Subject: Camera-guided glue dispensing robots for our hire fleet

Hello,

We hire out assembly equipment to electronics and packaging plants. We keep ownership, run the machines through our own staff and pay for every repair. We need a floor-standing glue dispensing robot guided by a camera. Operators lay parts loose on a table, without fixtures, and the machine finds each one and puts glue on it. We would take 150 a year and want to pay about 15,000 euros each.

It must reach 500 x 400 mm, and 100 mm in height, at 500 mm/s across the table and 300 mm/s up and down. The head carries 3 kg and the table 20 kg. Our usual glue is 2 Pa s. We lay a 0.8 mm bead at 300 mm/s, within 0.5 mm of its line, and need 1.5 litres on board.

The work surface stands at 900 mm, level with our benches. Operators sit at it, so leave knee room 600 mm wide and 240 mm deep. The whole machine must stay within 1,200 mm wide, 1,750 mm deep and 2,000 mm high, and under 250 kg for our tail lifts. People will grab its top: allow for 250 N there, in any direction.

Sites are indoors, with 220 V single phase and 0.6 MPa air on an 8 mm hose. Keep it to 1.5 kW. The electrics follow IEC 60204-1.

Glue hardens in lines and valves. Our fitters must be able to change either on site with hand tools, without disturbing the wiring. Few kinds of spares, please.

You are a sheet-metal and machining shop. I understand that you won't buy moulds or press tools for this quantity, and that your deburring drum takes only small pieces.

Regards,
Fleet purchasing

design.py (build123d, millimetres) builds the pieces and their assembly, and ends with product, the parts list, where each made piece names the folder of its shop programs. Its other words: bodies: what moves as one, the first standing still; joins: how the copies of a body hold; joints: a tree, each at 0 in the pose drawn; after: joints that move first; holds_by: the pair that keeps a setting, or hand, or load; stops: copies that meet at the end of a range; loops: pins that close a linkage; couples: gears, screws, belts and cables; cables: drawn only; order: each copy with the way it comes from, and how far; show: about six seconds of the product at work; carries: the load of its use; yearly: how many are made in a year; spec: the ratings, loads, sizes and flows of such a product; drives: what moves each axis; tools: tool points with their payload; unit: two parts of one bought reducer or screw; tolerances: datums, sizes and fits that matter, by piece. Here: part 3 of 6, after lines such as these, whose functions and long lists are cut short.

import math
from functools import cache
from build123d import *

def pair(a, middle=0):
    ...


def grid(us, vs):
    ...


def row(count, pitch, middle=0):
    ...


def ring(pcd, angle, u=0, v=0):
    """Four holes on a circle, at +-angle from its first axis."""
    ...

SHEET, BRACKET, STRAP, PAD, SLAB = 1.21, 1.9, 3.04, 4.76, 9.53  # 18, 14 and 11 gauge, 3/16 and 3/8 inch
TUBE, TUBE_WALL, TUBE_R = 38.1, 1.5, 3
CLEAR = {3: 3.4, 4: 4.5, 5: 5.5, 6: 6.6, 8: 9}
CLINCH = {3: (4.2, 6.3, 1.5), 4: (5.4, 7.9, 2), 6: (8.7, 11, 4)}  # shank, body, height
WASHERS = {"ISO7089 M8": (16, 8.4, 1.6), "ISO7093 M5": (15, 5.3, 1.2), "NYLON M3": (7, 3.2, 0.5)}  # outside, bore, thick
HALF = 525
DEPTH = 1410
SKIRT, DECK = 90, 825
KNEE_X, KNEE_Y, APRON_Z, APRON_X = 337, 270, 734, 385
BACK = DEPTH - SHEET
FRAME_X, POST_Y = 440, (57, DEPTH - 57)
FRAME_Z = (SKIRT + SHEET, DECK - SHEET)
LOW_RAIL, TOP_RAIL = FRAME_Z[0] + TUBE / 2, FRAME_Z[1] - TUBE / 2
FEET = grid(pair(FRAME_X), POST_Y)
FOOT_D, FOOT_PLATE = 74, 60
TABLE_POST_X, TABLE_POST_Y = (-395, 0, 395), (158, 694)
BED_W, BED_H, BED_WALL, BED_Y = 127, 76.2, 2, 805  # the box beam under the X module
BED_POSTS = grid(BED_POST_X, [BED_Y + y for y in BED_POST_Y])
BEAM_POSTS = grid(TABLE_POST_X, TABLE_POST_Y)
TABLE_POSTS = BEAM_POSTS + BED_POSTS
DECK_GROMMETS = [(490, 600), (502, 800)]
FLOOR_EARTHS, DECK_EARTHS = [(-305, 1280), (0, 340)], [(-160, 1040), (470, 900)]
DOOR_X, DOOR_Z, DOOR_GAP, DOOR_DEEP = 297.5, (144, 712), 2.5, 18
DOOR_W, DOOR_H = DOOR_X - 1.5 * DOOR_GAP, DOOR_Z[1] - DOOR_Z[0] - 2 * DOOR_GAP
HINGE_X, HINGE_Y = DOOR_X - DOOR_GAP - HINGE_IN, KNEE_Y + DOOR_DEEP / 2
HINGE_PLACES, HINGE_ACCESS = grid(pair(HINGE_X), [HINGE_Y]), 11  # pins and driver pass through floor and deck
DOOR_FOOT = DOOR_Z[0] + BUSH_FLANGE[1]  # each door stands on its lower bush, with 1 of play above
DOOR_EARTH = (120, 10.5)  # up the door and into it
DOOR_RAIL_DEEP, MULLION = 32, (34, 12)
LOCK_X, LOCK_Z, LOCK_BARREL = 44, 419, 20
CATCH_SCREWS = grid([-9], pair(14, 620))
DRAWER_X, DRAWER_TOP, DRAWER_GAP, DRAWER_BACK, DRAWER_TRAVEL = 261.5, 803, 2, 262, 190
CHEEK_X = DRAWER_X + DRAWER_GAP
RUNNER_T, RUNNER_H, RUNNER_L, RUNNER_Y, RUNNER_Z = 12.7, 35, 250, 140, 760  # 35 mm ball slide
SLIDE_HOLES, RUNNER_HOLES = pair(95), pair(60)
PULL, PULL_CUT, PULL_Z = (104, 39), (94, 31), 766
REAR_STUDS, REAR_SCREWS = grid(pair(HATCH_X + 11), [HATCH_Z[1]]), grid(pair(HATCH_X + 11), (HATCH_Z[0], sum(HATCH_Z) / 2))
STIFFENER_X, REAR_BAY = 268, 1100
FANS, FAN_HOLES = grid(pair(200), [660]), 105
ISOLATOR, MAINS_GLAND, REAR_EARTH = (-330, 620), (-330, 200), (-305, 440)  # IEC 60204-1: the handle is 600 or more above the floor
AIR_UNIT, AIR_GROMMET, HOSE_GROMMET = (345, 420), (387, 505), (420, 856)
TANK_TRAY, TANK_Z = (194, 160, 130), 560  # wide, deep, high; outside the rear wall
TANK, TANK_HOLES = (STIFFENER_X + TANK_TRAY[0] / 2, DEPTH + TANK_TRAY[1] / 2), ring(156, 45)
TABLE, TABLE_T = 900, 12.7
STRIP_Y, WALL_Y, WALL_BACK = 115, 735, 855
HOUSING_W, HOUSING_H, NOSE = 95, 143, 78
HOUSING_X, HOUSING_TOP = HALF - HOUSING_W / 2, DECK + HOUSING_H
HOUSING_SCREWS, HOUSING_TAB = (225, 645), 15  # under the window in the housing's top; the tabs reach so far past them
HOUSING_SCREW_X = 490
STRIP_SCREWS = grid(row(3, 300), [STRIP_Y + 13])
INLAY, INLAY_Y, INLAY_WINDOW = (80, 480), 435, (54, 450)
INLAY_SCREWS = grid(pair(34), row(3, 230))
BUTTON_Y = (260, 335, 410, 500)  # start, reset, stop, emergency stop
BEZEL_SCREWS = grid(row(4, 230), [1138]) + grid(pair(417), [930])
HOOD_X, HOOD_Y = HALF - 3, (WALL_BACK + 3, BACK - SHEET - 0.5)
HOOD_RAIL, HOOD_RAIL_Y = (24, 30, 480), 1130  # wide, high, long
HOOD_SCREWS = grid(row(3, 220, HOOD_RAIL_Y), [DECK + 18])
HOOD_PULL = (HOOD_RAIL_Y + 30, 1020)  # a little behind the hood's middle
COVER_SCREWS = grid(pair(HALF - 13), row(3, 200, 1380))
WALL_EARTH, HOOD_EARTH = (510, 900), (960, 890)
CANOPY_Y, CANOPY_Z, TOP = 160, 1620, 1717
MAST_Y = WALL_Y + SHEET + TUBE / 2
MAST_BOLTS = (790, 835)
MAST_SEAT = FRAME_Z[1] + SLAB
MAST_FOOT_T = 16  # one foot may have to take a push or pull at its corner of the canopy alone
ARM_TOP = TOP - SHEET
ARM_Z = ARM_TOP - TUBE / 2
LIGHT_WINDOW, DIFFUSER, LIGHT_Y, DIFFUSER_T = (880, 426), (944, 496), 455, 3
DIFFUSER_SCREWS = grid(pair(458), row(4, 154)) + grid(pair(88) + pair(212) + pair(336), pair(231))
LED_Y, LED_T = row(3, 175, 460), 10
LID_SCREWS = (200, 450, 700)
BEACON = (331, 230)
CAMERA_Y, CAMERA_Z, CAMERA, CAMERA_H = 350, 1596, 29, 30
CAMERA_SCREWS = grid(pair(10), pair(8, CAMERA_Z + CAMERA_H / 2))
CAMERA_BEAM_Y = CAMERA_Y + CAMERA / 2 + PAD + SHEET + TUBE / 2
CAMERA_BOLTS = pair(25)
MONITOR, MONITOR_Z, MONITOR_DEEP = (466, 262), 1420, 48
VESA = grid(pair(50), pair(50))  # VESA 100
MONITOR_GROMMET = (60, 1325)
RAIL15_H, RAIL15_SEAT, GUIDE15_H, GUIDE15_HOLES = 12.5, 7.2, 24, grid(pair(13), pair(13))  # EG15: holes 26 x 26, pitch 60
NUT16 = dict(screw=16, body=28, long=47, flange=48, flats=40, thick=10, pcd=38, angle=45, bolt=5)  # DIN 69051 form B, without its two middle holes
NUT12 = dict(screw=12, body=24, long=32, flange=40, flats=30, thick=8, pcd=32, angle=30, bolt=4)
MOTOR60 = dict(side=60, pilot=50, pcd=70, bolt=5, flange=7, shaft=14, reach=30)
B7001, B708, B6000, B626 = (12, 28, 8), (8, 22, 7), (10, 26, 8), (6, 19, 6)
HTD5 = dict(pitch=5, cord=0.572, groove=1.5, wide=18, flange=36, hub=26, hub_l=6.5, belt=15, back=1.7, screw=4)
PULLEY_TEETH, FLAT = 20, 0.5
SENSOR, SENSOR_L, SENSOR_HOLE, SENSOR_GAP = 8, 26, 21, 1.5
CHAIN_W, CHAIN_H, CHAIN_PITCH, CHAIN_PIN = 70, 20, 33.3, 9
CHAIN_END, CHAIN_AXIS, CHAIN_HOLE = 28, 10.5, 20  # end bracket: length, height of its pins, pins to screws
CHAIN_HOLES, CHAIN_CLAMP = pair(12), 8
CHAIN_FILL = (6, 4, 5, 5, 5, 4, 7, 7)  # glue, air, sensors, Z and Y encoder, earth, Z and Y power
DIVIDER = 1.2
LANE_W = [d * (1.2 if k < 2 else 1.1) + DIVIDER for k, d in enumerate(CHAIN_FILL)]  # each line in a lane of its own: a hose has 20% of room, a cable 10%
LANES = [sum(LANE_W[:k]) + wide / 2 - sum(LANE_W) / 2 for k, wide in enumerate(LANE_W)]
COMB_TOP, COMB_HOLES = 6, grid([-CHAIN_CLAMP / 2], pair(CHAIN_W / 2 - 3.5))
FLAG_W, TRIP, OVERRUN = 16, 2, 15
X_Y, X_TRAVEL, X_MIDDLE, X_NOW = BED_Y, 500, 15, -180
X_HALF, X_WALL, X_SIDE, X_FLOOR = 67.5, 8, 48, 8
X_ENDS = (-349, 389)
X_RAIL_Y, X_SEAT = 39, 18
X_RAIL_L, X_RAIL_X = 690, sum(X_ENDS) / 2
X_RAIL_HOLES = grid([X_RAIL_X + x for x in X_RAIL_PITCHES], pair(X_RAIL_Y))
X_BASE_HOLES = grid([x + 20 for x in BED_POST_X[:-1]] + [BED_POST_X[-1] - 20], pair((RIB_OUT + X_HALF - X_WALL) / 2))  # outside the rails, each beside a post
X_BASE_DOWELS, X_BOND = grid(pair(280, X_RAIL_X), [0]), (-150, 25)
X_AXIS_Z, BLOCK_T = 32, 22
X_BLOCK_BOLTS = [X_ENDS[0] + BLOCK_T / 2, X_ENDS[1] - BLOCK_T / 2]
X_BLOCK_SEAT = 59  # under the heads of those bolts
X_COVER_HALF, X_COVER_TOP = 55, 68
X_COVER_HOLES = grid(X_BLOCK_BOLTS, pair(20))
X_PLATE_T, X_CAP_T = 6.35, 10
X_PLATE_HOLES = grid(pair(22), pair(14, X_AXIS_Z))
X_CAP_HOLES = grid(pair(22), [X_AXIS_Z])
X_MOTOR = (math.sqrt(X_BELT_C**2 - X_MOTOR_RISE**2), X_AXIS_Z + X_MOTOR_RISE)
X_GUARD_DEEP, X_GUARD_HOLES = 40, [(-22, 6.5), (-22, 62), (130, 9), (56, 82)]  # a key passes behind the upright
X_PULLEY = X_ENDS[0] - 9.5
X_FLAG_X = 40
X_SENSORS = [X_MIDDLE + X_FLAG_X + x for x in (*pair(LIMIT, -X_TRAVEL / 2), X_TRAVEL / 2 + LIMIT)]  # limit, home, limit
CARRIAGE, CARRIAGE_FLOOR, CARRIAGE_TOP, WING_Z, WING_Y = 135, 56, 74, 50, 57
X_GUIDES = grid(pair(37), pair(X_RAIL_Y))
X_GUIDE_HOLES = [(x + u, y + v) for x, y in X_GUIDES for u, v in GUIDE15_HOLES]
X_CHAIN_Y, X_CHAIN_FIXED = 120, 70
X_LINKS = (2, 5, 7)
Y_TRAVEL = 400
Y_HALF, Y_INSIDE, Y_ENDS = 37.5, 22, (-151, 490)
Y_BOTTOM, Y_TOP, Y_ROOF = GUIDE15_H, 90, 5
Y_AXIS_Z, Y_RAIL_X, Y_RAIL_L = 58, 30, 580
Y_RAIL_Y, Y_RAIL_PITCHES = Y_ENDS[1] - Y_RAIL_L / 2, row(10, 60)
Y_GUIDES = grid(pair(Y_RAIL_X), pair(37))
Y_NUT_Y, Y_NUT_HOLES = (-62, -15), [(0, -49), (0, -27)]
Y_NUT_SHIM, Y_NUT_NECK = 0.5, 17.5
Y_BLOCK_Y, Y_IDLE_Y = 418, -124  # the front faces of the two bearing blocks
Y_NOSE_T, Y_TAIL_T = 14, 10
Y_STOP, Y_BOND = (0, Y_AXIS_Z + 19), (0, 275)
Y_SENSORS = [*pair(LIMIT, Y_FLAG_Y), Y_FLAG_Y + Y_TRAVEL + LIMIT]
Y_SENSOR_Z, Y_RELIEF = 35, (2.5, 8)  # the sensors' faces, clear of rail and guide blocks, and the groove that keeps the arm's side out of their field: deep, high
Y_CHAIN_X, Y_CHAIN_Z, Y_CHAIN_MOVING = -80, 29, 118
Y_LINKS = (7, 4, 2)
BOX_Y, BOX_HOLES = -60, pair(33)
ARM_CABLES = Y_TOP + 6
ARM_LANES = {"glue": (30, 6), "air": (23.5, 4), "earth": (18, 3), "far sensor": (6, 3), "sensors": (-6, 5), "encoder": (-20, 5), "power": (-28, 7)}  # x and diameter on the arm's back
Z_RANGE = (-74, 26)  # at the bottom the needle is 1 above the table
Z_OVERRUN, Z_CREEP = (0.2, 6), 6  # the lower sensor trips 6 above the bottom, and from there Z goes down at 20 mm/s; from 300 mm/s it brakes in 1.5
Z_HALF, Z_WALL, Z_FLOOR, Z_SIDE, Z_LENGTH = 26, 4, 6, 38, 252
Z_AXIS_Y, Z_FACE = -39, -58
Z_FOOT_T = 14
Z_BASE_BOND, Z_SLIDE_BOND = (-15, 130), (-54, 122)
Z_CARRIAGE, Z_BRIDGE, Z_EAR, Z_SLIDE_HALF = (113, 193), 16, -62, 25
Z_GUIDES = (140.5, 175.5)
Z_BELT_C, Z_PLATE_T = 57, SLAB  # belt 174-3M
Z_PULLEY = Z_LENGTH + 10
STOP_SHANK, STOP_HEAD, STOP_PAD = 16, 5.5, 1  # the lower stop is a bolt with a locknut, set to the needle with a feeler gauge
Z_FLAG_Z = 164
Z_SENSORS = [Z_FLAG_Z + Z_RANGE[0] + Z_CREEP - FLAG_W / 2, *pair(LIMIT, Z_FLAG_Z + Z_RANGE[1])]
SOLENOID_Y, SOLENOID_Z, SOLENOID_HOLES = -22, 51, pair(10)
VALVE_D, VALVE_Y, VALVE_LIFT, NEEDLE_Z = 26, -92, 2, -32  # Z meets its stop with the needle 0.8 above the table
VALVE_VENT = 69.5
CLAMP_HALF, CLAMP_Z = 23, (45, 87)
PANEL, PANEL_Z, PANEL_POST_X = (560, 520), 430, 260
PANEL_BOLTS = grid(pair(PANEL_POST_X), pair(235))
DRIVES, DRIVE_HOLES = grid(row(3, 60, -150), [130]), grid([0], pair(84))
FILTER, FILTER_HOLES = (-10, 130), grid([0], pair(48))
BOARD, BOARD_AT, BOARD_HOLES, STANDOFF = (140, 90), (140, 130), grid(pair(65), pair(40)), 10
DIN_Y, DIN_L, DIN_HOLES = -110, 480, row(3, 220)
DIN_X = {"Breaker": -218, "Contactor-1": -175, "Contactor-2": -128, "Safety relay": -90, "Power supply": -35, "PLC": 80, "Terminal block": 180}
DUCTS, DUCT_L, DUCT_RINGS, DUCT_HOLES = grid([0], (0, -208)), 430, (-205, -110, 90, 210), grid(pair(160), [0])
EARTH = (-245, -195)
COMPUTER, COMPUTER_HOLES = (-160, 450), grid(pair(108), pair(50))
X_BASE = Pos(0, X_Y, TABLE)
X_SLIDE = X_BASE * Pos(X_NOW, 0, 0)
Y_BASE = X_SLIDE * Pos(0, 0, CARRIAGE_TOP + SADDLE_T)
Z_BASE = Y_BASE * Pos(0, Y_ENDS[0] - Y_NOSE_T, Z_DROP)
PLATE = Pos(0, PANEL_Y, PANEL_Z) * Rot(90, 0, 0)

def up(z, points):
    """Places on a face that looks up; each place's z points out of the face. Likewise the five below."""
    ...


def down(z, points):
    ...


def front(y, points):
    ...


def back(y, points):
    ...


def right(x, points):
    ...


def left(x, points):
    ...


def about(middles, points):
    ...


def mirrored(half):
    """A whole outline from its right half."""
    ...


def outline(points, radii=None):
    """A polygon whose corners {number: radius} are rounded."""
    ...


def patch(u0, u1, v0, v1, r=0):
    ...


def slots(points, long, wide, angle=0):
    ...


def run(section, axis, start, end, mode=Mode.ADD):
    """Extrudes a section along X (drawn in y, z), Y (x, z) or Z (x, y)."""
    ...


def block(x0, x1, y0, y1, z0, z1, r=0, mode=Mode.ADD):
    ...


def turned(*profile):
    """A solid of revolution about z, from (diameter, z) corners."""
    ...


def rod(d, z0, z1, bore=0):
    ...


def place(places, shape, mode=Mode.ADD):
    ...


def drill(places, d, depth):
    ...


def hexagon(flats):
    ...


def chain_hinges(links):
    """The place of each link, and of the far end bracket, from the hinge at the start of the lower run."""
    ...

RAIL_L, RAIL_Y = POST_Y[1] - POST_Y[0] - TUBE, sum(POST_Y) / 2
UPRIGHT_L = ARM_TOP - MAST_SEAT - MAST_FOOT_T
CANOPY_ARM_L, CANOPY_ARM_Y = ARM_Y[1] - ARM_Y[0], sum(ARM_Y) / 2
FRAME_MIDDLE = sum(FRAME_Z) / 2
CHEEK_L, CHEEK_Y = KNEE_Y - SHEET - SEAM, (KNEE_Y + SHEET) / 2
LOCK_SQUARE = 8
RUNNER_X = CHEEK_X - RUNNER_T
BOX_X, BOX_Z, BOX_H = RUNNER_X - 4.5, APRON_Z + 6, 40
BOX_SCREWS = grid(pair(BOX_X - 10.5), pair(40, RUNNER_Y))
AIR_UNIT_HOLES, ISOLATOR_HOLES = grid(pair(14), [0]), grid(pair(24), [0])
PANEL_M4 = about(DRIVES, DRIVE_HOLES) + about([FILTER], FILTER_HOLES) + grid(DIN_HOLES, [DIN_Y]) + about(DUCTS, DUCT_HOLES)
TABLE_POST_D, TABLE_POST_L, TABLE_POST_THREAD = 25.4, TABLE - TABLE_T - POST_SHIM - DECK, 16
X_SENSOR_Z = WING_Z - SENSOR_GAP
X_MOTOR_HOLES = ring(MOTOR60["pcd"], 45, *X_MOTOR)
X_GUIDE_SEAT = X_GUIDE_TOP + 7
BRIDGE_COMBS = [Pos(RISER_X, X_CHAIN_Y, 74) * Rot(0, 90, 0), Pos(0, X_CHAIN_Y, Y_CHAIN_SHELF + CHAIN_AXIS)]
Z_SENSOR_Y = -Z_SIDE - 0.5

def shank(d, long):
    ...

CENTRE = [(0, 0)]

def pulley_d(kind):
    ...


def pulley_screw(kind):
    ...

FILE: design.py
def pulley(kind, bore, outer):
    """With a hub for its set screw, and one flange: on the inner side at the screw, on the outer side at the motor."""
    d, hub, end = pulley_d(kind), kind["hub_l"], kind["hub_l"] + kind["wide"]
    with BuildSketch() as teeth:
        Circle(d / 2)
        with PolarLocations(d / 2 - 0.35 * kind["groove"], PULLEY_TEETH):
            Circle(kind["groove"], mode=Mode.SUBTRACT)
    with BuildPart() as body:
        add(rod(kind["hub"], 0, hub))
        run(teeth.sketch, "Z", hub, end)
        add(rod(kind["flange"], end - 1, end) if outer else rod(kind["flange"], hub, hub + 1))
        drill(up(end, CENTRE), bore + 0.02, end)
        drill(pulley_screw(kind), kind["screw"], kind["hub"] / 2)
    return body.part


def belt(kind, centres):
    """From the pulley at the origin along +x; its teeth are left off."""
    d = pulley_d(kind) + 0.02
    with BuildPart() as band:
        run(slots([(centres / 2, 0)], centres + d + 2 * kind["back"], d + 2 * kind["back"]), "Z", *pair(kind["belt"] / 2, kind["hub_l"] + kind["wide"] / 2))
        run(slots([(centres / 2, 0)], centres + d, d), "Z", 0, kind["hub_l"] + kind["wide"], Mode.SUBTRACT)
    return band.part


COUPLING_L, COUPLING_SCREWS = 38, grid([0], (9, 29))


def coupling():
    with BuildPart() as body:
        add(turned((10.02, 0), (32, 0), (32, 15), (29, 15), (29, 23), (32, 23), (32, COUPLING_L), (14.02, COUPLING_L), (14.02, 17), (10.02, 17)))
        drill(back(16, COUPLING_SCREWS), 4, 16)
    return body.part


def stop(long, d):
    return turned((0, -6), (4, -6), (4, 0), (d, 0), (d, long - 1), (d - 2, long), (0, long))


def stop_bolt():
    """Its head has two flats for a spanner and a bonded urethane pad."""
    top = STOP_HEAD + STOP_PAD
    with BuildPart() as body:
        add(turned(*shank(4, STOP_SHANK), (4, 0), (7, 0), (7, STOP_HEAD), (6.5, STOP_HEAD), (6.5, top), (0, top)))
        for y in pair(3):
            block(-4, 4, y, 2 * y, 0, 3, mode=Mode.SUBTRACT)
    return body.part


@cache
def sensor():
    """Its sensing end is at y = 0, its lead at y = SENSOR_L."""
    with BuildPart() as body:
        block(*pair(SENSOR / 2), 0, SENSOR_L, 0, SENSOR, r=0.8)
        drill(up(SENSOR, [(0, SENSOR_HOLE)]), 3.2, SENSOR)
    return body.part


def chain_cheeks(x0, x1, pins):
    """Two cheeks, round at x1: inner ones with pins, or outer ones with eyes."""
    y0, y1 = (CHAIN_W / 2 - 6.2, CHAIN_W / 2 - 3.2) if pins else (CHAIN_W / 2 - 3, CHAIN_W / 2)
    with BuildSketch() as cheek:
        add(patch(x0, x1, *pair(CHAIN_H / 2)))
        with Locations((x1, 0)):
            Circle(CHAIN_H / 2)
            if not pins:
                Circle(CHAIN_PIN / 2 + 0.1, mode=Mode.SUBTRACT)
    run(cheek.sketch, "Y", y0, y1)
    run(cheek.sketch, "Y", -y1, -y0)
    if pins:
        place(back(y1, [(x1, 0)]) + front(-y1, [(x1, 0)]), rod(CHAIN_PIN, 0, 2.6))


@cache
def chain_link(sense):
    """From its eyes at the origin along +x; its outer crossbar snaps open."""
    middle = CHAIN_PITCH / 2
    with BuildPart() as link:
        block(*pair(4.5, middle), *pair(CHAIN_W / 2), *pair(CHAIN_H / 2))
        block(*pair(4.5, middle), *pair(CHAIN_W / 2 - 6.2), *pair(CHAIN_H / 2 - 2), mode=Mode.SUBTRACT)
        for lane, wide in zip(LANES[:-1], LANE_W):
            block(*pair(4.5, middle), *pair(DIVIDER / 2, sense * (lane + wide / 2)), *pair(CHAIN_H / 2))
        chain_cheeks(middle, 0, False)
        chain_cheeks(middle, CHAIN_PITCH, True)
    return link.part


@cache
def chain_end(pins):
    """An end bracket; it reaches back from its hinge at the origin."""
    with BuildPart() as end:
        block(-CHAIN_END, -12, *pair(CHAIN_W / 2), -CHAIN_AXIS, 2 - CHAIN_AXIS)
        chain_cheeks(-CHAIN_END, 0, pins)
        drill(up(2 - CHAIN_AXIS, grid([-CHAIN_HOLE], CHAIN_HOLES)), CLEAR[4], 2)
    return end.part


def comb(long, half, floor, lines):
    """An open strain-relief comb for lines (y, diameter) that run along x: each is pressed in from above and tied down, and comes out again with its plug on."""
    with BuildPart() as body:
        block(-long, 0, -half, half, -floor, COMB_TOP)
        for y, d in lines:
            run(slots([(y, 10 - d / 2)], 20, d + 0.1, 90), "X", -long, 0, Mode.SUBTRACT)
    return body.part


def chain_comb(sense):
    return comb(CHAIN_CLAMP, CHAIN_W / 2, CHAIN_AXIS, [(sense * lane, d) for lane, d in zip(LANES, CHAIN_FILL)])


def chain_clamp(sense):
    return Pos(-CHAIN_END, 0, 0) * chain_comb(sense)


def bridge_comb():
    with BuildPart() as body:
        add(chain_comb(1))
        drill(up(COMB_TOP, COMB_HOLES), CLEAR[3], COMB_TOP + CHAIN_AXIS)
    return body.part


def arm_comb():
    return comb(12, Y_HALF - 1.5, ARM_CABLES - Y_TOP, [(-x, d) for x, d in ARM_LANES.values()])


@cache
def tie_mount():
    """A base with its tie, which is drawn slack round lines that run along x."""
    with BuildPart() as body:
        block(-10, 10, -15, 15, 0, 3, r=2)
        run(patch(-13.5, 13.5, 0, 32.5, 3), "X", -2, 2)
        run(patch(-12, 12, 3, 31, 1.5), "X", -2, 2, Mode.SUBTRACT)
    return body.part


def wire_duct():
    """An open duct: a strip with rings that spring apart."""
    with BuildPart() as body:
        block(*pair(DUCT_L / 2), -34, 34, 0, 1.5)
        for x in DUCT_RINGS:
            block(x - 2, x + 2, -34, 34, 0, 66)
            run(patch(-32, 32, 1.5, 64, 3), "X", x - 2, x + 2, Mode.SUBTRACT)
        drill(up(1.5, DUCT_HOLES), CLEAR[4], 1.5)
    return body.part


def nut_shim():
    with BuildPart() as shim:
        block(-12, 12, *Y_NUT_Y, 0, Y_NUT_SHIM)
        drill(up(Y_NUT_SHIM, Y_NUT_HOLES), CLEAR[5], Y_NUT_SHIM)
    return shim.part


# ================================================================ bought head parts
VALVE_TOP, GLUE_PORT, AIR_PORT = 91, 32, 95.5


def valve_body():
    """Cap, cylinder, glue body, outlet barrel, needle retainer and Luer needle, from the top. Its inside is."""
    d = VALVE_D
    with BuildPart() as body:
        add(turned((0, NEEDLE_Z), (1.6, NEEDLE_Z), (1.6, -26), (5, -24), (6, -20), (12, -20), (19, -16), (24, -8), (24, 17), (22, 17), (22, 18), (d - 1, 18), (d - 1, CLAMP_Z[0] - 3),
                   (d + 4, CLAMP_Z[0] - 3), (d + 4, CLAMP_Z[0]), (d, CLAMP_Z[0]), (d, 88), (d - 3, VALVE_TOP), (10, VALVE_TOP), (10, VALVE_TOP + 9), (0, VALVE_TOP + 9)))
        place(right(10, [(0, GLUE_PORT)]), rod(10, 0, 12))
        place(right(0, [(0, AIR_PORT)]), rod(8, 0, 12))
        add(turned((0, NEEDLE_Z), (1, NEEDLE_Z), (1, -18), (3, -16), (3, 2), (10, 2), (10, 10), (5, 10), (5, 14), (8, 14), (8, 38), (3.04, 38), (3.04, 68), (12, 68), (12, 74 - VALVE_LIFT),
                   (18.04, 74 - VALVE_LIFT), (18.04, 82), (3, 82), (3, VALVE_TOP + 6), (0, VALVE_TOP + 6)), mode=Mode.SUBTRACT)
        drill(right(22, [(0, GLUE_PORT)]), 4, 22)
        drill(right(12, [(0, AIR_PORT)]), 2.5, 12)
        drill(left(-d / 2, [(0, VALVE_VENT)]), 1.5, 9)  # vents the spring's room
    return body.part


def valve_rod():
    """Piston, rod and poppet: air pushes it down off its seat, and the valve's own spring lifts it."""
    return turned((0, 7), (7, 7), (7, 10), (3, 10), (3, 74), (18, 74), (18, 80), (0, 80))


def solenoid():
    with BuildPart() as body:
        block(-11, 11, -27, 27, 0, 15, r=1.5)
        drill(up(15, grid([0], SOLENOID_HOLES)), 3.2, 15)
        drill(up(15, grid([0], SOLENOID_HOLES)), 6, 3)
        place(back(27, [(-5, 11.5)]), turned((0, 0), (6, 0), (6, 18), (2.5, 18), (2.5, 8), (0, 8)))  # outlet
        place(up(15, [(0, -21)]), turned((0, 0), (8, 0), (8, 7), (2.5, 7), (2.5, 2), (0, 2)))  # inlet
    return body.part


def distributor():
    with BuildPart() as body:
        block(-12, 12, -40, 40, 0, 6, r=3)
        block(-12, 12, -26, 26, 6, 14, r=1)
        drill(up(6, grid([0], BOX_HOLES)), CLEAR[4], 6)
    return body.part


# ================================================================ bought cabinet parts
FOOT_STEM = (34, 130)


def foot():
    low, high = FOOT_STEM
    with BuildPart() as body:
        add(turned((0, 0), (FOOT_D - 6, 0), (FOOT_D, 3), (FOOT_D, 9), (24, 28), (20, low), (16, low), (16, high - 1), (14, high), (0, high)))
        run(hexagon(21), "Z", 28, low + 6)
    return body.part


SLIDE_SINK = 2.6


def runner_outer():
    """x = 0 lies on the cheek; lips and a lug at the front keep the inner member in."""
    h, end = RUNNER_H / 2, RUNNER_L / 2
    with BuildPart() as body:
        block(-11, 0, -end, end, -h, h)
        block(-9.2, -4, 8 - end, end - 2, 2 - h, h - 2, mode=Mode.SUBTRACT)
        block(-9.2, -4, -end, end - 2, -11.05, 11.05, mode=Mode.SUBTRACT)
        block(-11, -4, -end, end - 2, -8.1, 8.1, mode=Mode.SUBTRACT)
        drill(left(-4, grid(SLIDE_HOLES, [0])), CLEAR[4], 4)
        drill(left(-4, grid(SLIDE_HOLES, [0])), 8.5, SLIDE_SINK)
    return body.part


def runner_inner():
    h, end = RUNNER_H / 2, RUNNER_L / 2
    with BuildPart() as body:
        block(-RUNNER_T, -4.1, -end, end - 2, -8, 8)
        block(-9.1, -4.1, -end, end - 2, -11, 11)
        block(-9.1, -4.1, 8 - end + DRAWER_TRAVEL, end - 2, 2.05 - h, h - 2.05)  # ball cage
        drill(left(-RUNNER_T, grid(RUNNER_HOLES, [0])), 4, 8.6)
        drill(left(-RUNNER_T, grid(SLIDE_HOLES, [0])), 9, 8.6)  # lets the slide's screws and their key through
    return body.part


def pull():
    """A recessed pull with a grip lip; it snaps into the sheet."""
    (wide, high), (cut_w, cut_h) = PULL, PULL_CUT
    x, z = cut_w / 2 - 0.2, cut_h / 2 - 0.2
    with BuildPart() as body:
        block(*pair(wide / 2), *pair(high / 2), 0, 2.5, r=2)
        block(-x, x, -z, z, -15, 0, r=1)
        block(1.2 - x, x - 1.2, 1.2 - z, z - 1.2, -13.8, 2.5, r=1, mode=Mode.SUBTRACT)
        block(-x, x, 1, z, 0.5, 2.5)
        for side in (-1, 1):
            block(side * (x - 3), side * (wide / 2), *pair(high / 2), 2.5, 4, r=2)
            run(outline([(side * z, -SHEET), (side * (z + 0.7), -SHEET), (side * z, -5)]), "X", -15, 15)
    return body.part


LOCK_CAM_Z = -DOOR_DEEP - MULLION[1] - 1


def lock_body():
    with BuildPart() as body:
        block(-13, 13, -42, 42, 0, 3, r=2)
        block(-8.5, 8.5, -34, 34, 2.2, 3, r=6, mode=Mode.SUBTRACT)
        add(rod(LOCK_BARREL, LOCK_CAM_Z + 0.2, 0))
        drill(up(3, CENTRE), 12.06, 40)
    return body.part


def lock_spindle():
    with BuildPart() as body:
        add(turned((0, LOCK_CAM_Z), (12, LOCK_CAM_Z), (12, 2.3), (15, 2.3), (15, 5), (0, 5)))
        block(-1, 1, -4, 4, -14, 5, mode=Mode.SUBTRACT)  # keyway
        block(*pair(LOCK_SQUARE / 2), *pair(LOCK_SQUARE / 2), LOCK_CAM_Z - STRAP + 0.2, LOCK_CAM_Z, r=0.6)
        drill(down(LOCK_CAM_Z - STRAP + 0.2, CENTRE), 5, 12)
    return body.part


def catch():
    with BuildPart() as body:
        block(-5, 5, -20, 20, 0, DOOR_DEEP - SHEET, r=1)
        drill(down(0, grid([0], pair(14))), 3, 8)
    return body.part


def keyboard():
    with BuildPart() as body:
        block(-180, 180, -62, 62, 0, 12, r=6)
        for y in row(5, 22):
            block(-172, 172, y - 9, y + 9, 12, 16, r=2)
    return body.part


def mouse():
    with BuildPart() as body:
        run(slots(CENTRE, 100, 58, 90), "Z", 0, 28)
        fillet(body.faces().sort_by(Axis.Z)[-1].edges(), 18)
    return body.part


def button_body():
    """Bezel above the plate, M22 barrel and contact block below."""
    return turned((0, -46), (20, -46), (20, -16), (22, -16), (22, 0), (28, 0), (28, 3), (25, 4), (25, 12), (20.1, 12), (20.1, 6), (0, 6))


def button_cap():
    return turned((0, 6), (20, 6), (20, 12.2), (24, 13), (24, 18), (20, 20), (0, 20.5))


def mushroom():
    return turned((0, 6), (20, 6), (20, 21), (33, 23), (34, 33), (28, 38), (0, 39))


FAN_SCREWS = grid(pair(FAN_HOLES / 2), pair(FAN_HOLES / 2))


def fan():
    with BuildPart() as body:
        block(-60, 60, -60, 60, 0, 25, r=6)
        add(rod(116, 0, 25, 44), mode=Mode.SUBTRACT)
        with PolarLocations(40, 7):
            with Locations(Pos(0, 0, 12.5) * Rot(35, 0, 0)):
                Box(38, 26, 1.5)
        drill(down(0, FAN_SCREWS), 4.3, 25)
    return body.part


def isolator():
    with BuildPart() as body:
        block(-30, 30, -28, 28, -60, 0, r=3)
        add(rod(32, 0, 10))
        block(-4, 4, -15, 15, 10, 26, r=2)
        drill(up(0, ISOLATOR_HOLES), 4, 10)
    return body.part


def mains_plug():
    """CEE 7/7; the cord leaves at z = 0."""
    with BuildPart() as body:
        add(turned((0, 0), (13, 0), (16, 20), (37, 30), (37, 55), (0, 55)))
        place(up(55, grid([0], pair(9.5))), turned((0, 0), (4.8, 0), (4.8, 18), (3, 19), (0, 19)))
    return body.part


def air_unit():
    """Filter bowl, regulator, knob and gauge; the works' air comes in at +x."""
    with BuildPart() as body:
        block(-21, 21, -18, 18, 0, 42, r=2)
        place(front(-18, [(0, 22)]), turned((0, 0), (34, 0), (34, 55), (16, 68), (8, 68), (8, 78), (0, 78)))
        place(back(18, [(0, 22)]), turned((0, 0), (34, 0), (28, 18), (28, 46), (0, 46)))
        add(rod(32, 42, 54))
        place(right(21, [(0, 22)]), rod(14, 0, 14))
        drill(right(35, [(0, 22)]), 6, 56)
        drill(down(0, AIR_UNIT_HOLES), 4, 10)
    return body.part


DUMP_X, DUMP_COIL = -42, 48


def dump_valve():
    """The air unit's second module, with its coil above and its silencer below."""
    with BuildPart() as body:
        block(*pair(21, DUMP_X), -18, 18, 2, 42, r=2)
        block(*pair(11, DUMP_X), 18, DUMP_COIL, 8, 36, r=2)
        place(front(-18, [(DUMP_X, 22)]), rod(14, 0, 24))
        place(left(DUMP_X - 21, [(0, 22)]), rod(14, 0, 14))
        drill(right(-21, [(0, 22)]), 6, 56)
    return body.part


TANK_H, TANK_AIR, TANK_TEE = 230, 265, 78


def tank():
    """Pressure tank with its lid, regulator, gauge, relief valve and dip tube; a tee ahead of the regulator feeds the solenoid valve."""
    with BuildPart() as body:
        block(-64, 64, -64, 64, 0, 3, r=8)
        add(turned((0, 3), (120, 3), (120, TANK_H - 24), (134, TANK_H - 24), (134, TANK_H), (0, TANK_H)))
        add(rod(116, 6, TANK_H - 12), mode=Mode.SUBTRACT)
        add(rod(10, 14, TANK_H + 24))
        place(up(TANK_H, [(40, 0)]), turned((0, 0), (12, 0), (12, 14), (34, 14), (34, 56), (24, 56), (24, 76), (0, 76)))
        place(up(TANK_H, [(-38, 16)]), rod(14, 0, 26))
        place(front(-17, [(40, TANK_AIR)]), rod(38, -2, 16))
        place(right(55, [(0, TANK_AIR)]), rod(13, 0, TANK_TEE - 43))
        place(front(0, [(TANK_TEE, TANK_AIR)]), rod(9, 0, 20))
        drill(up(TANK_H + 24, CENTRE), 4, TANK_H + 10)
        drill(up(3, TANK_HOLES), CLEAR[4], 3)
    return body.part


def computer():
    with BuildPart() as body:
        block(-116, 116, -65, 65, 0, 2, r=3)
        block(-100, 100, -75, 75, 2, 50, r=3)
        for x in row(12, 16):
            block(x - 2, x + 2, -72, 72, 50, 60)
        drill(up(2, COMPUTER_HOLES), CLEAR[4], 2)
    return body.part


@cache
def servo_drive():
    with BuildPart() as body:
        block(-20, 20, -90, 90, 0, 3, r=3)
        block(-20, 20, -77, 77, 3, 140, r=2)
        for x, y, long in ((-10, 25, 50), (-10, -40, 40), (10, 15, 44), (10, -45, 20)):  # mains, motor, control and encoder plugs
            block(x - 6, x + 6, y - long / 2, y + long / 2, 140, 152, r=1)
        drill(up(3, DRIVE_HOLES), CLEAR[4], 3)
    return body.part


def mains_filter():
    with BuildPart() as body:
        block(-12, 12, -54, 54, 0, 1.5, r=3)
        block(-26, 26, -40, 40, 0, 36, r=4)
        drill(up(1.5, FILTER_HOLES), CLEAR[4], 1.5)
    return body.part

def din_rail():
    """EN 60715, 35 x 7.5."""
    with BuildPart() as rail:
        run(outline(mirrored([(13.5, 0), (13.5, 6.5), (17.5, 6.5), (17.5, 7.5), (12.5, 7.5), (12.5, 1)])), "X", *pair(DIN_L / 2))
        drill(up(1, grid(DIN_HOLES, [0])), CLEAR[4], 1)
    return rail.part


DIN_SIZES = {"Breaker": (36, 82, 72), "Contactor": (45, 77, 86), "Safety relay": (22.5, 99, 114), "Power supply": (63, 125, 114), "PLC": (150, 90, 80), "Terminal block": (42, 72, 56)}


def din_unit(name):
    """A unit that clips round the rail's lips; its terminals are on the shoulders."""
    wide, high, deep = DIN_SIZES[name]
    with BuildPart() as body:
        run(outline(mirrored([(high / 2, 4), (high / 2, 0.75 * deep), (0.3 * high, 0.75 * deep), (0.3 * high, deep)])), "X", *pair(wide / 2))
        run(outline(mirrored([(16.9, 4), (16.9, 6.5), (17.52, 6.5), (17.52, 7.5)])), "X", *pair(wide), Mode.SUBTRACT)
    return body.part


def monitor():
    """z = 0 lies on the wall."""
    wide, high = MONITOR
    with BuildPart() as body:
        block(-120, 120, -66, 80, 0, MONITOR_DEEP - 14, r=14)
        block(*pair(wide / 2), *pair(high / 2), MONITOR_DEEP - 14, MONITOR_DEEP, r=3)
        block(*pair(wide / 2 - 8), 14 - high / 2, high / 2 - 6, MONITOR_DEEP - 2, MONITOR_DEEP, mode=Mode.SUBTRACT)
        run(slots([(0, 6 - high / 2)], 56, 8), "Z", MONITOR_DEEP, MONITOR_DEEP + 1.5)  # the keys in its chin
        drill(down(0, VESA), 4, 10)
    return body.part


def screen():
    wide, high = MONITOR
    with BuildPart() as body:
        block(*pair(wide / 2 - 9.2), 15.2 - high / 2, high / 2 - 7.2, MONITOR_DEEP - 2, MONITOR_DEEP - 0.8)
    return body.part


C_MOUNT = 25.4
CAMERA_HOLES = back(CAMERA / 2, [(x, z - CAMERA_Z) for x, z in CAMERA_SCREWS])


def camera():
    with BuildPart() as body:
        block(*pair(CAMERA / 2), *pair(CAMERA / 2), 0, CAMERA_H, r=2)
        add(rod(28, -6, 0, C_MOUNT))
        block(-7, 7, -4, 4, CAMERA_H, CAMERA_H + 16, r=1)
        drill(CAMERA_HOLES, 3, 4.5)
    return body.part


def lens():
    """z = 0 is the C-mount's flange."""
    with BuildPart() as body:
        add(turned((0, -34), (23, -34), (25, -36), (30, -36), (30, -24), (28, -24), (28, -21), (30, -21), (30, -9), (28, -9), (28, 0), (C_MOUNT, 0), (C_MOUNT, 4), (0, 4)))
        place(left(-13, [(0, -5)]), turned((0, 0), (2, 0), (2, 5), (5, 5), (5, 10), (0, 10)))
    return body.part


@cache
def led_bar():
    with BuildPart() as body:
        block(*pair(FRAME_X + 10), -14, 14, 0, 2, r=2)
        block(*pair(FRAME_X - 15), -14, 14, 2, LED_T)
        drill(up(2, grid(pair(FRAME_X), [0])), 5, 2)
    return body.part


def beacon():
    with BuildPart() as body:
        add(turned((5, -14), (12, -14), (12, 0), (20, 0), (20, 3), (13, 4), (13, 13), (30, 17), (35, 21), (35, 55), (33, 56), (0, 56), (0, 10), (5, 10)))
        drill([Rot(0, 0, 35) * p for p in front(-17.5, grid([0], (35, 42)))], 5, 4)  # the buzzer's holes
    return body.part


# ================================================================ places
def within(frame, places):
    return [frame * p for p in places]


def one(face, level, u=0, v=0):
    return face(level, [(u, v)])[0]


def lifted(places, z):
    return [p * Pos(0, 0, z) for p in places]


def turn(degrees):
    return Rot(0, 0, degrees)


OVER = Rot(180, 0, 0)
HINGES = pair(HINGE_X)
LOCK = one(front, KNEE_Y, LOCK_X, LOCK_Z)
INLAYS = [Pos(x, INLAY_Y, HOUSING_TOP) for x in pair(HOUSING_X)]
BUTTONS = up(HOUSING_TOP + SHEET, grid([HOUSING_X], BUTTON_Y))
RUNNERS = [Pos(-CHEEK_X, RUNNER_Y, RUNNER_Z) * Rot(0, 180, 0), Pos(CHEEK_X, RUNNER_Y, RUNNER_Z)]
SLIDE_SCREWS, RUNNER_SCREWS = (grid([RUNNER_Y + y for y in holes], [RUNNER_Z]) for holes in (SLIDE_HOLES, RUNNER_HOLES))
AIR_UNIT_AT, TANK_AT = one(back, DEPTH, *AIR_UNIT), Pos(*TANK, TANK_Z + SHEET)
MONITOR_AT = one(front, WALL_Y, 0, MONITOR_Z)
CAMERA_AT = Pos(0, CAMERA_Y, CAMERA_Z)
DIFFUSER_HOLES = about([(0, LIGHT_Y)], DIFFUSER_SCREWS)
HOUSING_HOLES = grid(pair(HOUSING_SCREW_X), HOUSING_SCREWS)
PLUG = one(right, MAINS_GLAND[0] + 200, DEPTH + 75, 18.5)
DOOR_STUD = (KNEE_Y + DOOR_EARTH[1], DOOR_FOOT + DOOR_EARTH[0])
EARTH_STUDS = (within(PLATE, up(-BRACKET, [EARTH])) + front(DEPTH, [REAR_EARTH]) + up(SKIRT, FLOOR_EARTHS) + up(FRAME_Z[1], DECK_EARTHS) + back(WALL_BACK - 2 * SHEET, [WALL_EARTH])
               + left(HOOD_X, [HOOD_EARTH]) + right(DOOR_GAP - DOOR_X, [DOOR_STUD]) + left(DOOR_X - DOOR_GAP, [DOOR_STUD]))
FLOOR_HOLES = about([COMPUTER], COMPUTER_HOLES)
SIDE = HALF - SHEET
CANOPY_LEADS, BUTTON_LEADS = 1658, TABLE_POST_Y[1] - TUBE / 2 - 15
HOSE_TURN, DUMP_LEAD = 1060, 760

X_SHOULDER = X_ENDS[0] + 2 * B7001[2]
X_INSIDE = (X_ENDS[0] + BLOCK_T, X_ENDS[1] - BLOCK_T)
X_SCREW_L = X_INSIDE[1] - 0.5 - X_SHOULDER
X_SCREW = X_BASE * one(left, X_SHOULDER, 0, X_AXIS_Z)
X_DRIVE = X_BASE * one(left, X_ENDS[0], *X_MOTOR)
X_PULLEYS = within(X_BASE, left(X_PULLEY, [(0, X_AXIS_Z), X_MOTOR]))
X_STOPS = [abs(face - X_MIDDLE) - (X_TRAVEL + CARRIAGE) / 2 - OVERRUN for face in X_INSIDE[::-1]]
X_CHAIN = within(X_BASE * Pos(X_CHAIN_FIXED, X_CHAIN_Y, CHAIN_AXIS), chain_hinges(X_LINKS))

Y_SHOULDER = Y_BLOCK_Y + BLOCK_T - 2 * B7001[2]
Y_SCREW_L = Y_SHOULDER - Y_IDLE_Y - BLOCK_T - 0.5
Y_SCREW = Y_BASE * one(back, Y_SHOULDER, 0, Y_AXIS_Z) * turn(180)
Y_DRIVE = Y_BASE * one(front, Y_ENDS[1] + Y_TAIL_T, 0, Y_AXIS_Z)
Y_COUPLING = Y_SCREW * Pos(0, 0, 26)
Y_STOPS = [Y_NUT_Y[0] - NUT16["thick"] - Y_IDLE_Y - BLOCK_T - OVERRUN, Y_BLOCK_Y - Y_TRAVEL - Y_NUT_Y[1] - OVERRUN]
Y_CHAIN = within(Y_BASE * Pos(Y_CHAIN_X, Y_CHAIN_MOVING, Y_CHAIN_Z + CHAIN_AXIS) * turn(-90), chain_hinges(Y_LINKS))

Z_SHOULDER = Z_LENGTH - 2 * B708[2]
Z_SCREW_L = Z_SHOULDER - Z_FOOT_T - 0.5
Z_SCREW = Z_BASE * Pos(0, Z_AXIS_Y, Z_SHOULDER)
Z_DRIVE = Z_BASE * Pos(-Z_BELT_C, Z_AXIS_Y, Z_LENGTH)
Z_PULLEYS = within(Z_BASE, up(Z_PULLEY, [(0, Z_AXIS_Y), (-Z_BELT_C, Z_AXIS_Y)]))
Z_STOPS = [Z_LENGTH - BLOCK_T - Z_CARRIAGE[1] - Z_RANGE[1] - Z_OVERRUN[1], Z_CARRIAGE[0] - NUT12["thick"] + Z_RANGE[0] - Z_FOOT_T - Z_OVERRUN[0]]
Z_GUIDE = Plane((0, -Z_FLOOR, 0), (0, 0, 1), (0, -1, 0)).location
VALVE = Z_BASE * Pos(0, VALVE_Y, 0)


def fixed_pair(screw, size):
    return lifted([screw], 0) + lifted([screw], size[2])


def floating(screw, long, size):
    return screw * Pos(0, 0, -long - 1.5 - size[2])


def set_screws(pulleys, kind, shafts, long):
    """Each with its tip on its shaft's flat."""
    return [p * one(back, d / 2 - FLAT + long, 0, kind["hub_l"] / 2) for p, d in zip(pulleys, shafts)]


def crosswise(places):
    return [p * turn(90) for p in places]


TIES = {  # what the tie mounts stick on
    "Floor": crosswise(up(FRAME_Z[0], grid([ISOLATOR[0]], (900, 1150)))),
    "Right skin": crosswise(left(SIDE, grid([DECK_GROMMETS[1][1]], (720, 400)))),
    "Table beam-2": front(TABLE_POST_Y[1] - TUBE / 2, grid((170, 330), [TOP_RAIL])),
    "Deck": crosswise(up(DECK, [(HOSE_GROMMET[0], 1230)])) + up(DECK, [(200, HOSE_TURN)]),
    "Rear wall": front(BACK, [(110, DUMP_LEAD)]),
    "Back wall": crosswise(left(SIDE, grid([DECK_GROMMETS[1][1]], row(3, 270, 1270)))) + back(WALL_Y + SHEET, [(250, MONITOR_GROMMET[1])]),
    "Canopy": left(SIDE, grid((450, 700), [CANOPY_LEADS])),
    "Camera beam": down(ARM_TOP - TUBE, [(250, CAMERA_BEAM_Y)]),
    "Y arm": within(Y_BASE, left(-Y_HALF, grid((340, 440), [Y_AXIS_Z]))),
}
AT = {  # pieces with several copies
    "Tie mount": [p for places in TIES.values() for p in places],
    "Wall stiffener": [Pos(-STIFFENER_X, BACK, FRAME_MIDDLE) * turn(180), Pos(STIFFENER_X, BACK, FRAME_MIDDLE) * OVER],
    "Drawer bracket": [Pos(-RUNNER_X, RUNNER_Y, BOX_Z - SHEET) * turn(180), Pos(RUNNER_X, RUNNER_Y, BOX_Z - SHEET)],
    "Hood pull": left(-HOOD_X, [HOOD_PULL]) + right(HOOD_X, [HOOD_PULL]),
    "Contactor": within(PLATE, up(0, grid((DIN_X["Contactor-1"], DIN_X["Contactor-2"]), [DIN_Y]))),
    "Wire duct": within(PLATE, up(0, DUCTS)),
    "Bridge comb": within(Y_BASE, BRIDGE_COMBS),
    "Bond lug": [X_BASE * one(back, X_HALF, *X_BOND), Y_BASE * one(up, Y_TOP, *Y_BOND), Z_BASE * one(right, Z_HALF, *Z_BASE_BOND), Z_BASE * one(right, Z_SLIDE_HALF, *Z_SLIDE_BOND)],
    "Corner post": up(FRAME_MIDDLE, FEET),
    "Side rail": up(LOW_RAIL, grid(pair(FRAME_X), [RAIL_Y])),
    "Top rail": up(TOP_RAIL, grid(pair(FRAME_X), [RAIL_Y])),
    "Mid post": up(FRAME_MIDDLE, grid(pair(FRAME_X), [BED_Y])),
    "Cross tube": up(LOW_RAIL, grid([0], (TABLE_POST_Y[1], POST_Y[1]))) + up(TOP_RAIL, [(0, POST_Y[1])]) + up(ARM_Z, [(0, MAST_Y)]),
    "Table beam": up(TOP_RAIL, grid([0], TABLE_POST_Y)),
    "Panel post": up(FRAME_MIDDLE, grid(pair(PANEL_POST_X), [TABLE_POST_Y[1]])),
    "Foot plate": up(SKIRT - STRAP, FEET),
    "Weld nut": down(SKIRT - STRAP, FEET),
    "Levelling foot": up(0, FEET),
    "Drawer cheek": [Pos(-CHEEK_X, CHEEK_Y, APRON_Z) * turn(180), Pos(CHEEK_X, CHEEK_Y, APRON_Z)],
    "Door rail": [Pos(0, KNEE_Y + SHEET, DOOR_Z[0]), Pos(0, KNEE_Y + SHEET, DOOR_Z[1]) * Rot(0, 180, 0)],
    "Hinge pin": lifted(down(DOOR_Z[0], HINGE_PLACES) + up(DOOR_Z[1], HINGE_PLACES), SHEET + CLINCH[6][2]),
    "Hinge bush": down(DOOR_FOOT, HINGE_PLACES) + up(DOOR_FOOT + DOOR_H, HINGE_PLACES),
    "Drawer slide": RUNNERS,
    "Drawer slide runner": RUNNERS,
    "Panel rivet nut": within(PLATE, up(-BRACKET - SHEET, PANEL_BOLTS)),
    "Mast pad": up(FRAME_Z[1], grid(pair(FRAME_X), [MAST_Y])),
    "Hood rail": [Pos(SHEET - HOOD_X, HOOD_RAIL_Y, DECK) * turn(180), Pos(HOOD_X - SHEET, HOOD_RAIL_Y, DECK)],
    "Camera rivet nut": front(CAMERA_BEAM_Y - TUBE / 2, grid(CAMERA_BOLTS, [ARM_Z])),
    "Grommet": up(DECK, DECK_GROMMETS) + front(WALL_Y, [MONITOR_GROMMET]) + back(DEPTH, [AIR_GROMMET, HOSE_GROMMET]),
    "Servo drive": within(PLATE, up(0, DRIVES)),
    "Fan": front(BACK, FANS),
    "Earth lug": lifted(EARTH_STUDS[:1], BRACKET) + lifted(EARTH_STUDS[1:], SHEET),
    "Table post": up(DECK, TABLE_POSTS),
    "Post shim": up(DECK + TABLE_POST_L, TABLE_POSTS),
    "Housing top": up(DECK, grid(pair(HOUSING_X), [STRIP_Y])),
    "Housing cheek": up(DECK, [(x, STRIP_Y) for middle in pair(HOUSING_X) for x in pair((HOUSING_W - SHEET) / 2, middle)]),
    "Button nut": lifted([p * OVER for p in BUTTONS], SHEET),
    "Mast foot": up(MAST_SEAT, grid(pair(FRAME_X), [MAST_Y])),
    "Upright": up(ARM_TOP - UPRIGHT_L / 2, grid(pair(FRAME_X), [MAST_Y])),
    "Canopy arm": up(ARM_Z, grid(pair(FRAME_X), [CANOPY_ARM_Y])),
    "LED bar": down(ARM_TOP - TUBE, grid([0], LED_Y)),
    "X rail": within(X_BASE, up(X_SEAT, grid([X_RAIL_X], pair(X_RAIL_Y)))),
    "X guide block": within(X_SLIDE, up(X_SEAT, X_GUIDES)),
    "X thrust bearing inner": fixed_pair(X_SCREW, B7001),
    "X thrust bearing outer": fixed_pair(X_SCREW, B7001),
    "X sensor": within(X_BASE, [p * turn(180) for p in back(X_HALF, grid(X_SENSORS, [X_SENSOR_Z]))]),
    "X chain link": X_CHAIN[:-1],
    "Y chain link": Y_CHAIN[:-1],
    "Y chain cable clamp": [Y_CHAIN[0], Y_CHAIN[-1] * Rot(0, 180, 0)],
    "Arm cable clamp": within(Y_BASE, [p * turn(90) for p in up(ARM_CABLES, grid([0], (50, 150)))]),
    "Y rail": within(Y_BASE, [p * turn(90) for p in down(Y_BOTTOM, grid(pair(Y_RAIL_X), [Y_RAIL_Y]))]),
    "Y guide block": within(Y_BASE, [p * turn(90) for p in down(Y_BOTTOM, Y_GUIDES)]),
    "Y thrust bearing inner": fixed_pair(Y_SCREW, B7001),
    "Y thrust bearing outer": fixed_pair(Y_SCREW, B7001),
    "Y sensor": within(Y_BASE, right(Y_HALF, grid(Y_SENSORS, [Y_SENSOR_Z]))),
    "Z guide block": [Z_BASE * Pos(0, 0, z) * Z_GUIDE for z in Z_GUIDES],
    "Z thrust bearing inner": fixed_pair(Z_SCREW, B708),
    "Z thrust bearing outer": fixed_pair(Z_SCREW, B708),
    "Z sensor": within(Z_BASE, [p * turn(-90) for p in right(Z_HALF, grid([Z_SENSOR_Y], Z_SENSORS))]),
    "Flag": [X_SLIDE * one(back, X_HALF, X_FLAG_X, WING_Z), Z_BASE * one(right, Z_SLIDE_HALF, -Z_SIDE - 2, Z_FLAG_Z) * turn(90)],
}


def sensor_screws(name):
    return [p * Pos(0, SENSOR_HOLE, SENSOR) for p in AT[name]]


# Every screw on the three moving links goes in with medium thread lock; the names say so only where nothing else would hold it.
FASTENERS = {  # name: catalogue name, places
    "Foot locknut": ("ISO4035 M16", down(SKIRT - STRAP - 13, FEET)),
    "Hinge nut": ("CLINCH M6", lifted(AT["Hinge pin"], -CLINCH[6][2])),
    "Catch screw": ("ISO7380 M3x8", back(KNEE_Y + DOOR_DEEP + SHEET, CATCH_SCREWS)),
    "Cam washer": ("ISO7093 M5", [LOCK * one(down, LOCK_CAM_Z - STRAP)]),
    "Cam screw with thread lock": ("ISO4762 M5x10", [LOCK * one(down, LOCK_CAM_Z - STRAP - WASHERS["ISO7093 M5"][2])]),
    "Slide nut": ("CLINCH M4", left(-CHEEK_X - SHEET, SLIDE_SCREWS) + right(CHEEK_X + SHEET, SLIDE_SCREWS)),
    "Slide screw with thread lock": ("ISO7380 M4x6", right(4 - SLIDE_SINK - CHEEK_X, SLIDE_SCREWS) + left(CHEEK_X + SLIDE_SINK - 4, SLIDE_SCREWS)),
    "Runner screw": ("ISO7380 M4x8", right(SHEET - RUNNER_X, RUNNER_SCREWS) + left(RUNNER_X - SHEET, RUNNER_SCREWS)),
    "Box nut": ("CLINCH M4", up(BOX_Z + SHEET, BOX_SCREWS)),
    "Box screw": ("ISO7380 M4x6", down(BOX_Z - SHEET, BOX_SCREWS)),
    "Floor nut": ("CLINCH M4", down(SKIRT, FLOOR_HOLES)),
    "Computer screw": ("ISO4762 M4x8", up(FRAME_Z[0] + 2, FLOOR_HOLES)),
    "Tank nut": ("CLINCH M4", within(TANK_AT, down(-SHEET, TANK_HOLES))),
    "Tank screw": ("ISO4762 M4x8", within(TANK_AT, up(3, TANK_HOLES))),
    "Panel bolt": ("ISO4762 M6x16", within(PLATE, up(0, PANEL_BOLTS))),
    "Plate nut": ("CLINCH M4", within(PLATE, down(-BRACKET, PANEL_M4))),
    "Drive screw": ("ISO4762 M4x8", within(PLATE, up(3, about(DRIVES, DRIVE_HOLES)))),
    "Filter screw": ("ISO4762 M4x8", within(PLATE, up(1.5, about([FILTER], FILTER_HOLES)))),
    "DIN rail screw": ("ISO7380 M4x6", within(PLATE, up(1, grid(DIN_HOLES, [DIN_Y])))),
    "Duct screw": ("ISO7380 M4x6", within(PLATE, up(1.5, about(DUCTS, DUCT_HOLES)))),
    "Standoff": ("STANDOFF M3x10", within(PLATE, up(-BRACKET, about([BOARD_AT], BOARD_HOLES)))),
    "Board screw": ("ISO7380 M3x8", within(PLATE, up(STANDOFF - BRACKET + 1.6, about([BOARD_AT], BOARD_HOLES)))),
    "Earth stud": ("STUD M5x12", EARTH_STUDS),
    "Earth nut": ("ISO4032 M5", lifted(AT["Earth lug"], 1)),
    "Bond screw": ("ISO7380 M4x6", lifted(AT["Bond lug"][:2] + AT["Bond lug"][3:], 1)),
    "Z base bond screw": ("ISO7380 M4x5", lifted(AT["Bond lug"][2:3], 1)),
    "Rear stud": ("STUD M5x12", back(BACK, REAR_STUDS)),
    "Rear stud nut": ("ISO4032 M5", back(DEPTH + SHEET, REAR_STUDS)),
    "Rear nut": ("CLINCH M4", front(BACK, REAR_SCREWS)),
    "Rear screw": ("ISO7380 M4x8", back(DEPTH + SHEET, REAR_SCREWS)),
    "Fan screw": ("TAPPING 5.5x13", back(DEPTH, about(FANS, FAN_SCREWS))),
    "Isolator screw": ("ISO7380 M4x10", back(DEPTH, about([ISOLATOR], ISOLATOR_HOLES))),
    "Air unit screw": ("ISO7380 M4x8", front(BACK, about([AIR_UNIT], AIR_UNIT_HOLES))),
    "Gland nut": ("ISO4035 M16x1.5", front(BACK, [MAINS_GLAND])),
    "Post screw": ("ISO4762 M6x16", down(FRAME_Z[1] - TUBE_WALL, BEAM_POSTS) + down(FRAME_Z[1] - BED_WALL, BED_POSTS)),
    "Table screw": ("ISO10642 M6x25", up(TABLE, TABLE_POSTS)),
    "Strip nut": ("CLINCH M4", down(FRAME_Z[1], STRIP_SCREWS)),
    "Strip screw": ("ISO7380 M4x8", up(DECK + SHEET, STRIP_SCREWS)),
    "Housing nut": ("CLINCH M4", down(FRAME_Z[1], HOUSING_HOLES)),
    "Housing screw": ("ISO7380 M4x8", up(DECK + SHEET, HOUSING_HOLES)),
    "Inlay nut": ("CLINCH M3", [p for inlay in INLAYS for p in within(inlay, down(-SHEET, INLAY_SCREWS))]),
    "Inlay screw": ("ISO7380 M3x6", [p for inlay in INLAYS for p in within(inlay, up(SHEET, INLAY_SCREWS))]),
    "Mast washer": ("ISO7089 M8", up(MAST_SEAT + MAST_FOOT_T, grid(pair(FRAME_X), MAST_BOLTS))),
    "Mast bolt": ("ISO4762 M8x30", up(MAST_SEAT + MAST_FOOT_T + WASHERS["ISO7089 M8"][2], grid(pair(FRAME_X), MAST_BOLTS))),
    "Bezel nut": ("CLINCH M3", back(WALL_Y + SHEET, BEZEL_SCREWS)),
    "Bezel screw": ("ISO7380 M3x6", front(WALL_Y - BRACKET, BEZEL_SCREWS)),
    "Monitor screw": ("ISO7380 M4x8", back(WALL_Y + SHEET, about([(0, MONITOR_Z)], VESA))),
    "Cover nut": ("CLINCH M4", front(WALL_BACK - 2 * SHEET, COVER_SCREWS)),
    "Cover screw": ("ISO7380 M4x8", back(WALL_BACK, COVER_SCREWS)),
    "Hood nut": ("CLINCH M4", right(2 * SHEET - HOOD_X, HOOD_SCREWS) + left(HOOD_X - 2 * SHEET, HOOD_SCREWS)),
    "Hood screw": ("ISO7380 M4x8", left(-HOOD_X, HOOD_SCREWS) + right(HOOD_X, HOOD_SCREWS)),
    "LED screw": ("TAPPING 4.2x9.5", down(ARM_TOP - TUBE - 2, grid(pair(FRAME_X), LED_Y))),
    "Lid screw": ("TAPPING 4.2x9.5", up(TOP, grid(pair(FRAME_X), LID_SCREWS))),
    "Beacon nut": ("ISO4035 M12", down(ARM_TOP, [BEACON])),
    "Diffuser nut": ("CLINCH M3", up(CANOPY_Z + SHEET, DIFFUSER_HOLES)),
    "Diffuser washer": ("NYLON M3", down(CANOPY_Z - DIFFUSER_T, DIFFUSER_HOLES)),
    "Diffuser screw": ("ISO7380 M3x8", down(CANOPY_Z - DIFFUSER_T - WASHERS["NYLON M3"][2], DIFFUSER_HOLES)),
    "Camera bolt": ("ISO4762 M6x16", front(CAMERA_Y + CAMERA / 2, grid(CAMERA_BOLTS, [ARM_Z]))),
    "Camera screw": ("ISO7380 M3x8", back(CAMERA_Y + CAMERA / 2 + PAD, CAMERA_SCREWS)),

    "X base screw": ("ISO4762 M5x20", within(X_BASE, up(X_FLOOR, X_BASE_HOLES))),
    "X base dowel": ("ISO2338 4x16", within(X_BASE, up(X_FLOOR - 16, X_BASE_DOWELS))),
    "X rail screw": ("ISO4762 M4x16", within(X_BASE, up(X_SEAT + RAIL15_SEAT, X_RAIL_HOLES))),
    "X guide screw": ("ISO4762 M4x12", within(X_SLIDE, up(X_GUIDE_SEAT, X_GUIDE_HOLES))),
    "X nut screw": ("ISO4762 M5x20", within(X_SLIDE, right(CARRIAGE / 2 + NUT16["thick"], ring(NUT16["pcd"], 45, 0, X_AXIS_Z)))),
    "X block bolt": ("ISO4762 M6x55", within(X_BASE, up(X_BLOCK_SEAT, grid(X_BLOCK_BOLTS, pair(X_RAIL_Y))))),
    "X plate screw": ("ISO4762 M5x16", within(X_BASE, left(X_ENDS[0] - X_PLATE_T, X_PLATE_HOLES))),
    "X cap screw": ("ISO4762 M4x16", within(X_BASE, right(X_ENDS[1] + X_CAP_T - 4.5, X_CAP_HOLES))),
    "X motor screw": ("ISO4762 M5x20", within(X_BASE, right(X_ENDS[0] + MOTOR60["flange"], X_MOTOR_HOLES))),
    "X motor nut": ("ISO10511 M5", within(X_BASE, left(X_ENDS[0] - X_PLATE_T, X_MOTOR_HOLES))),
    "X pulley screw with thread lock": ("ISO4026 M4x6", set_screws(X_PULLEYS, HTD5, (10, 14), 6)),
    "X guard screw": ("ISO4762 M4x16", within(X_BASE, left(X_ENDS[0] - X_PLATE_T - 10, X_GUARD_HOLES))),
    "X cover screw": ("ISO7380 M4x8", within(X_BASE, up(X_COVER_TOP, X_COVER_HOLES))),
    "X sensor screw": ("ISO7380 M3x12", sensor_screws("X sensor")),
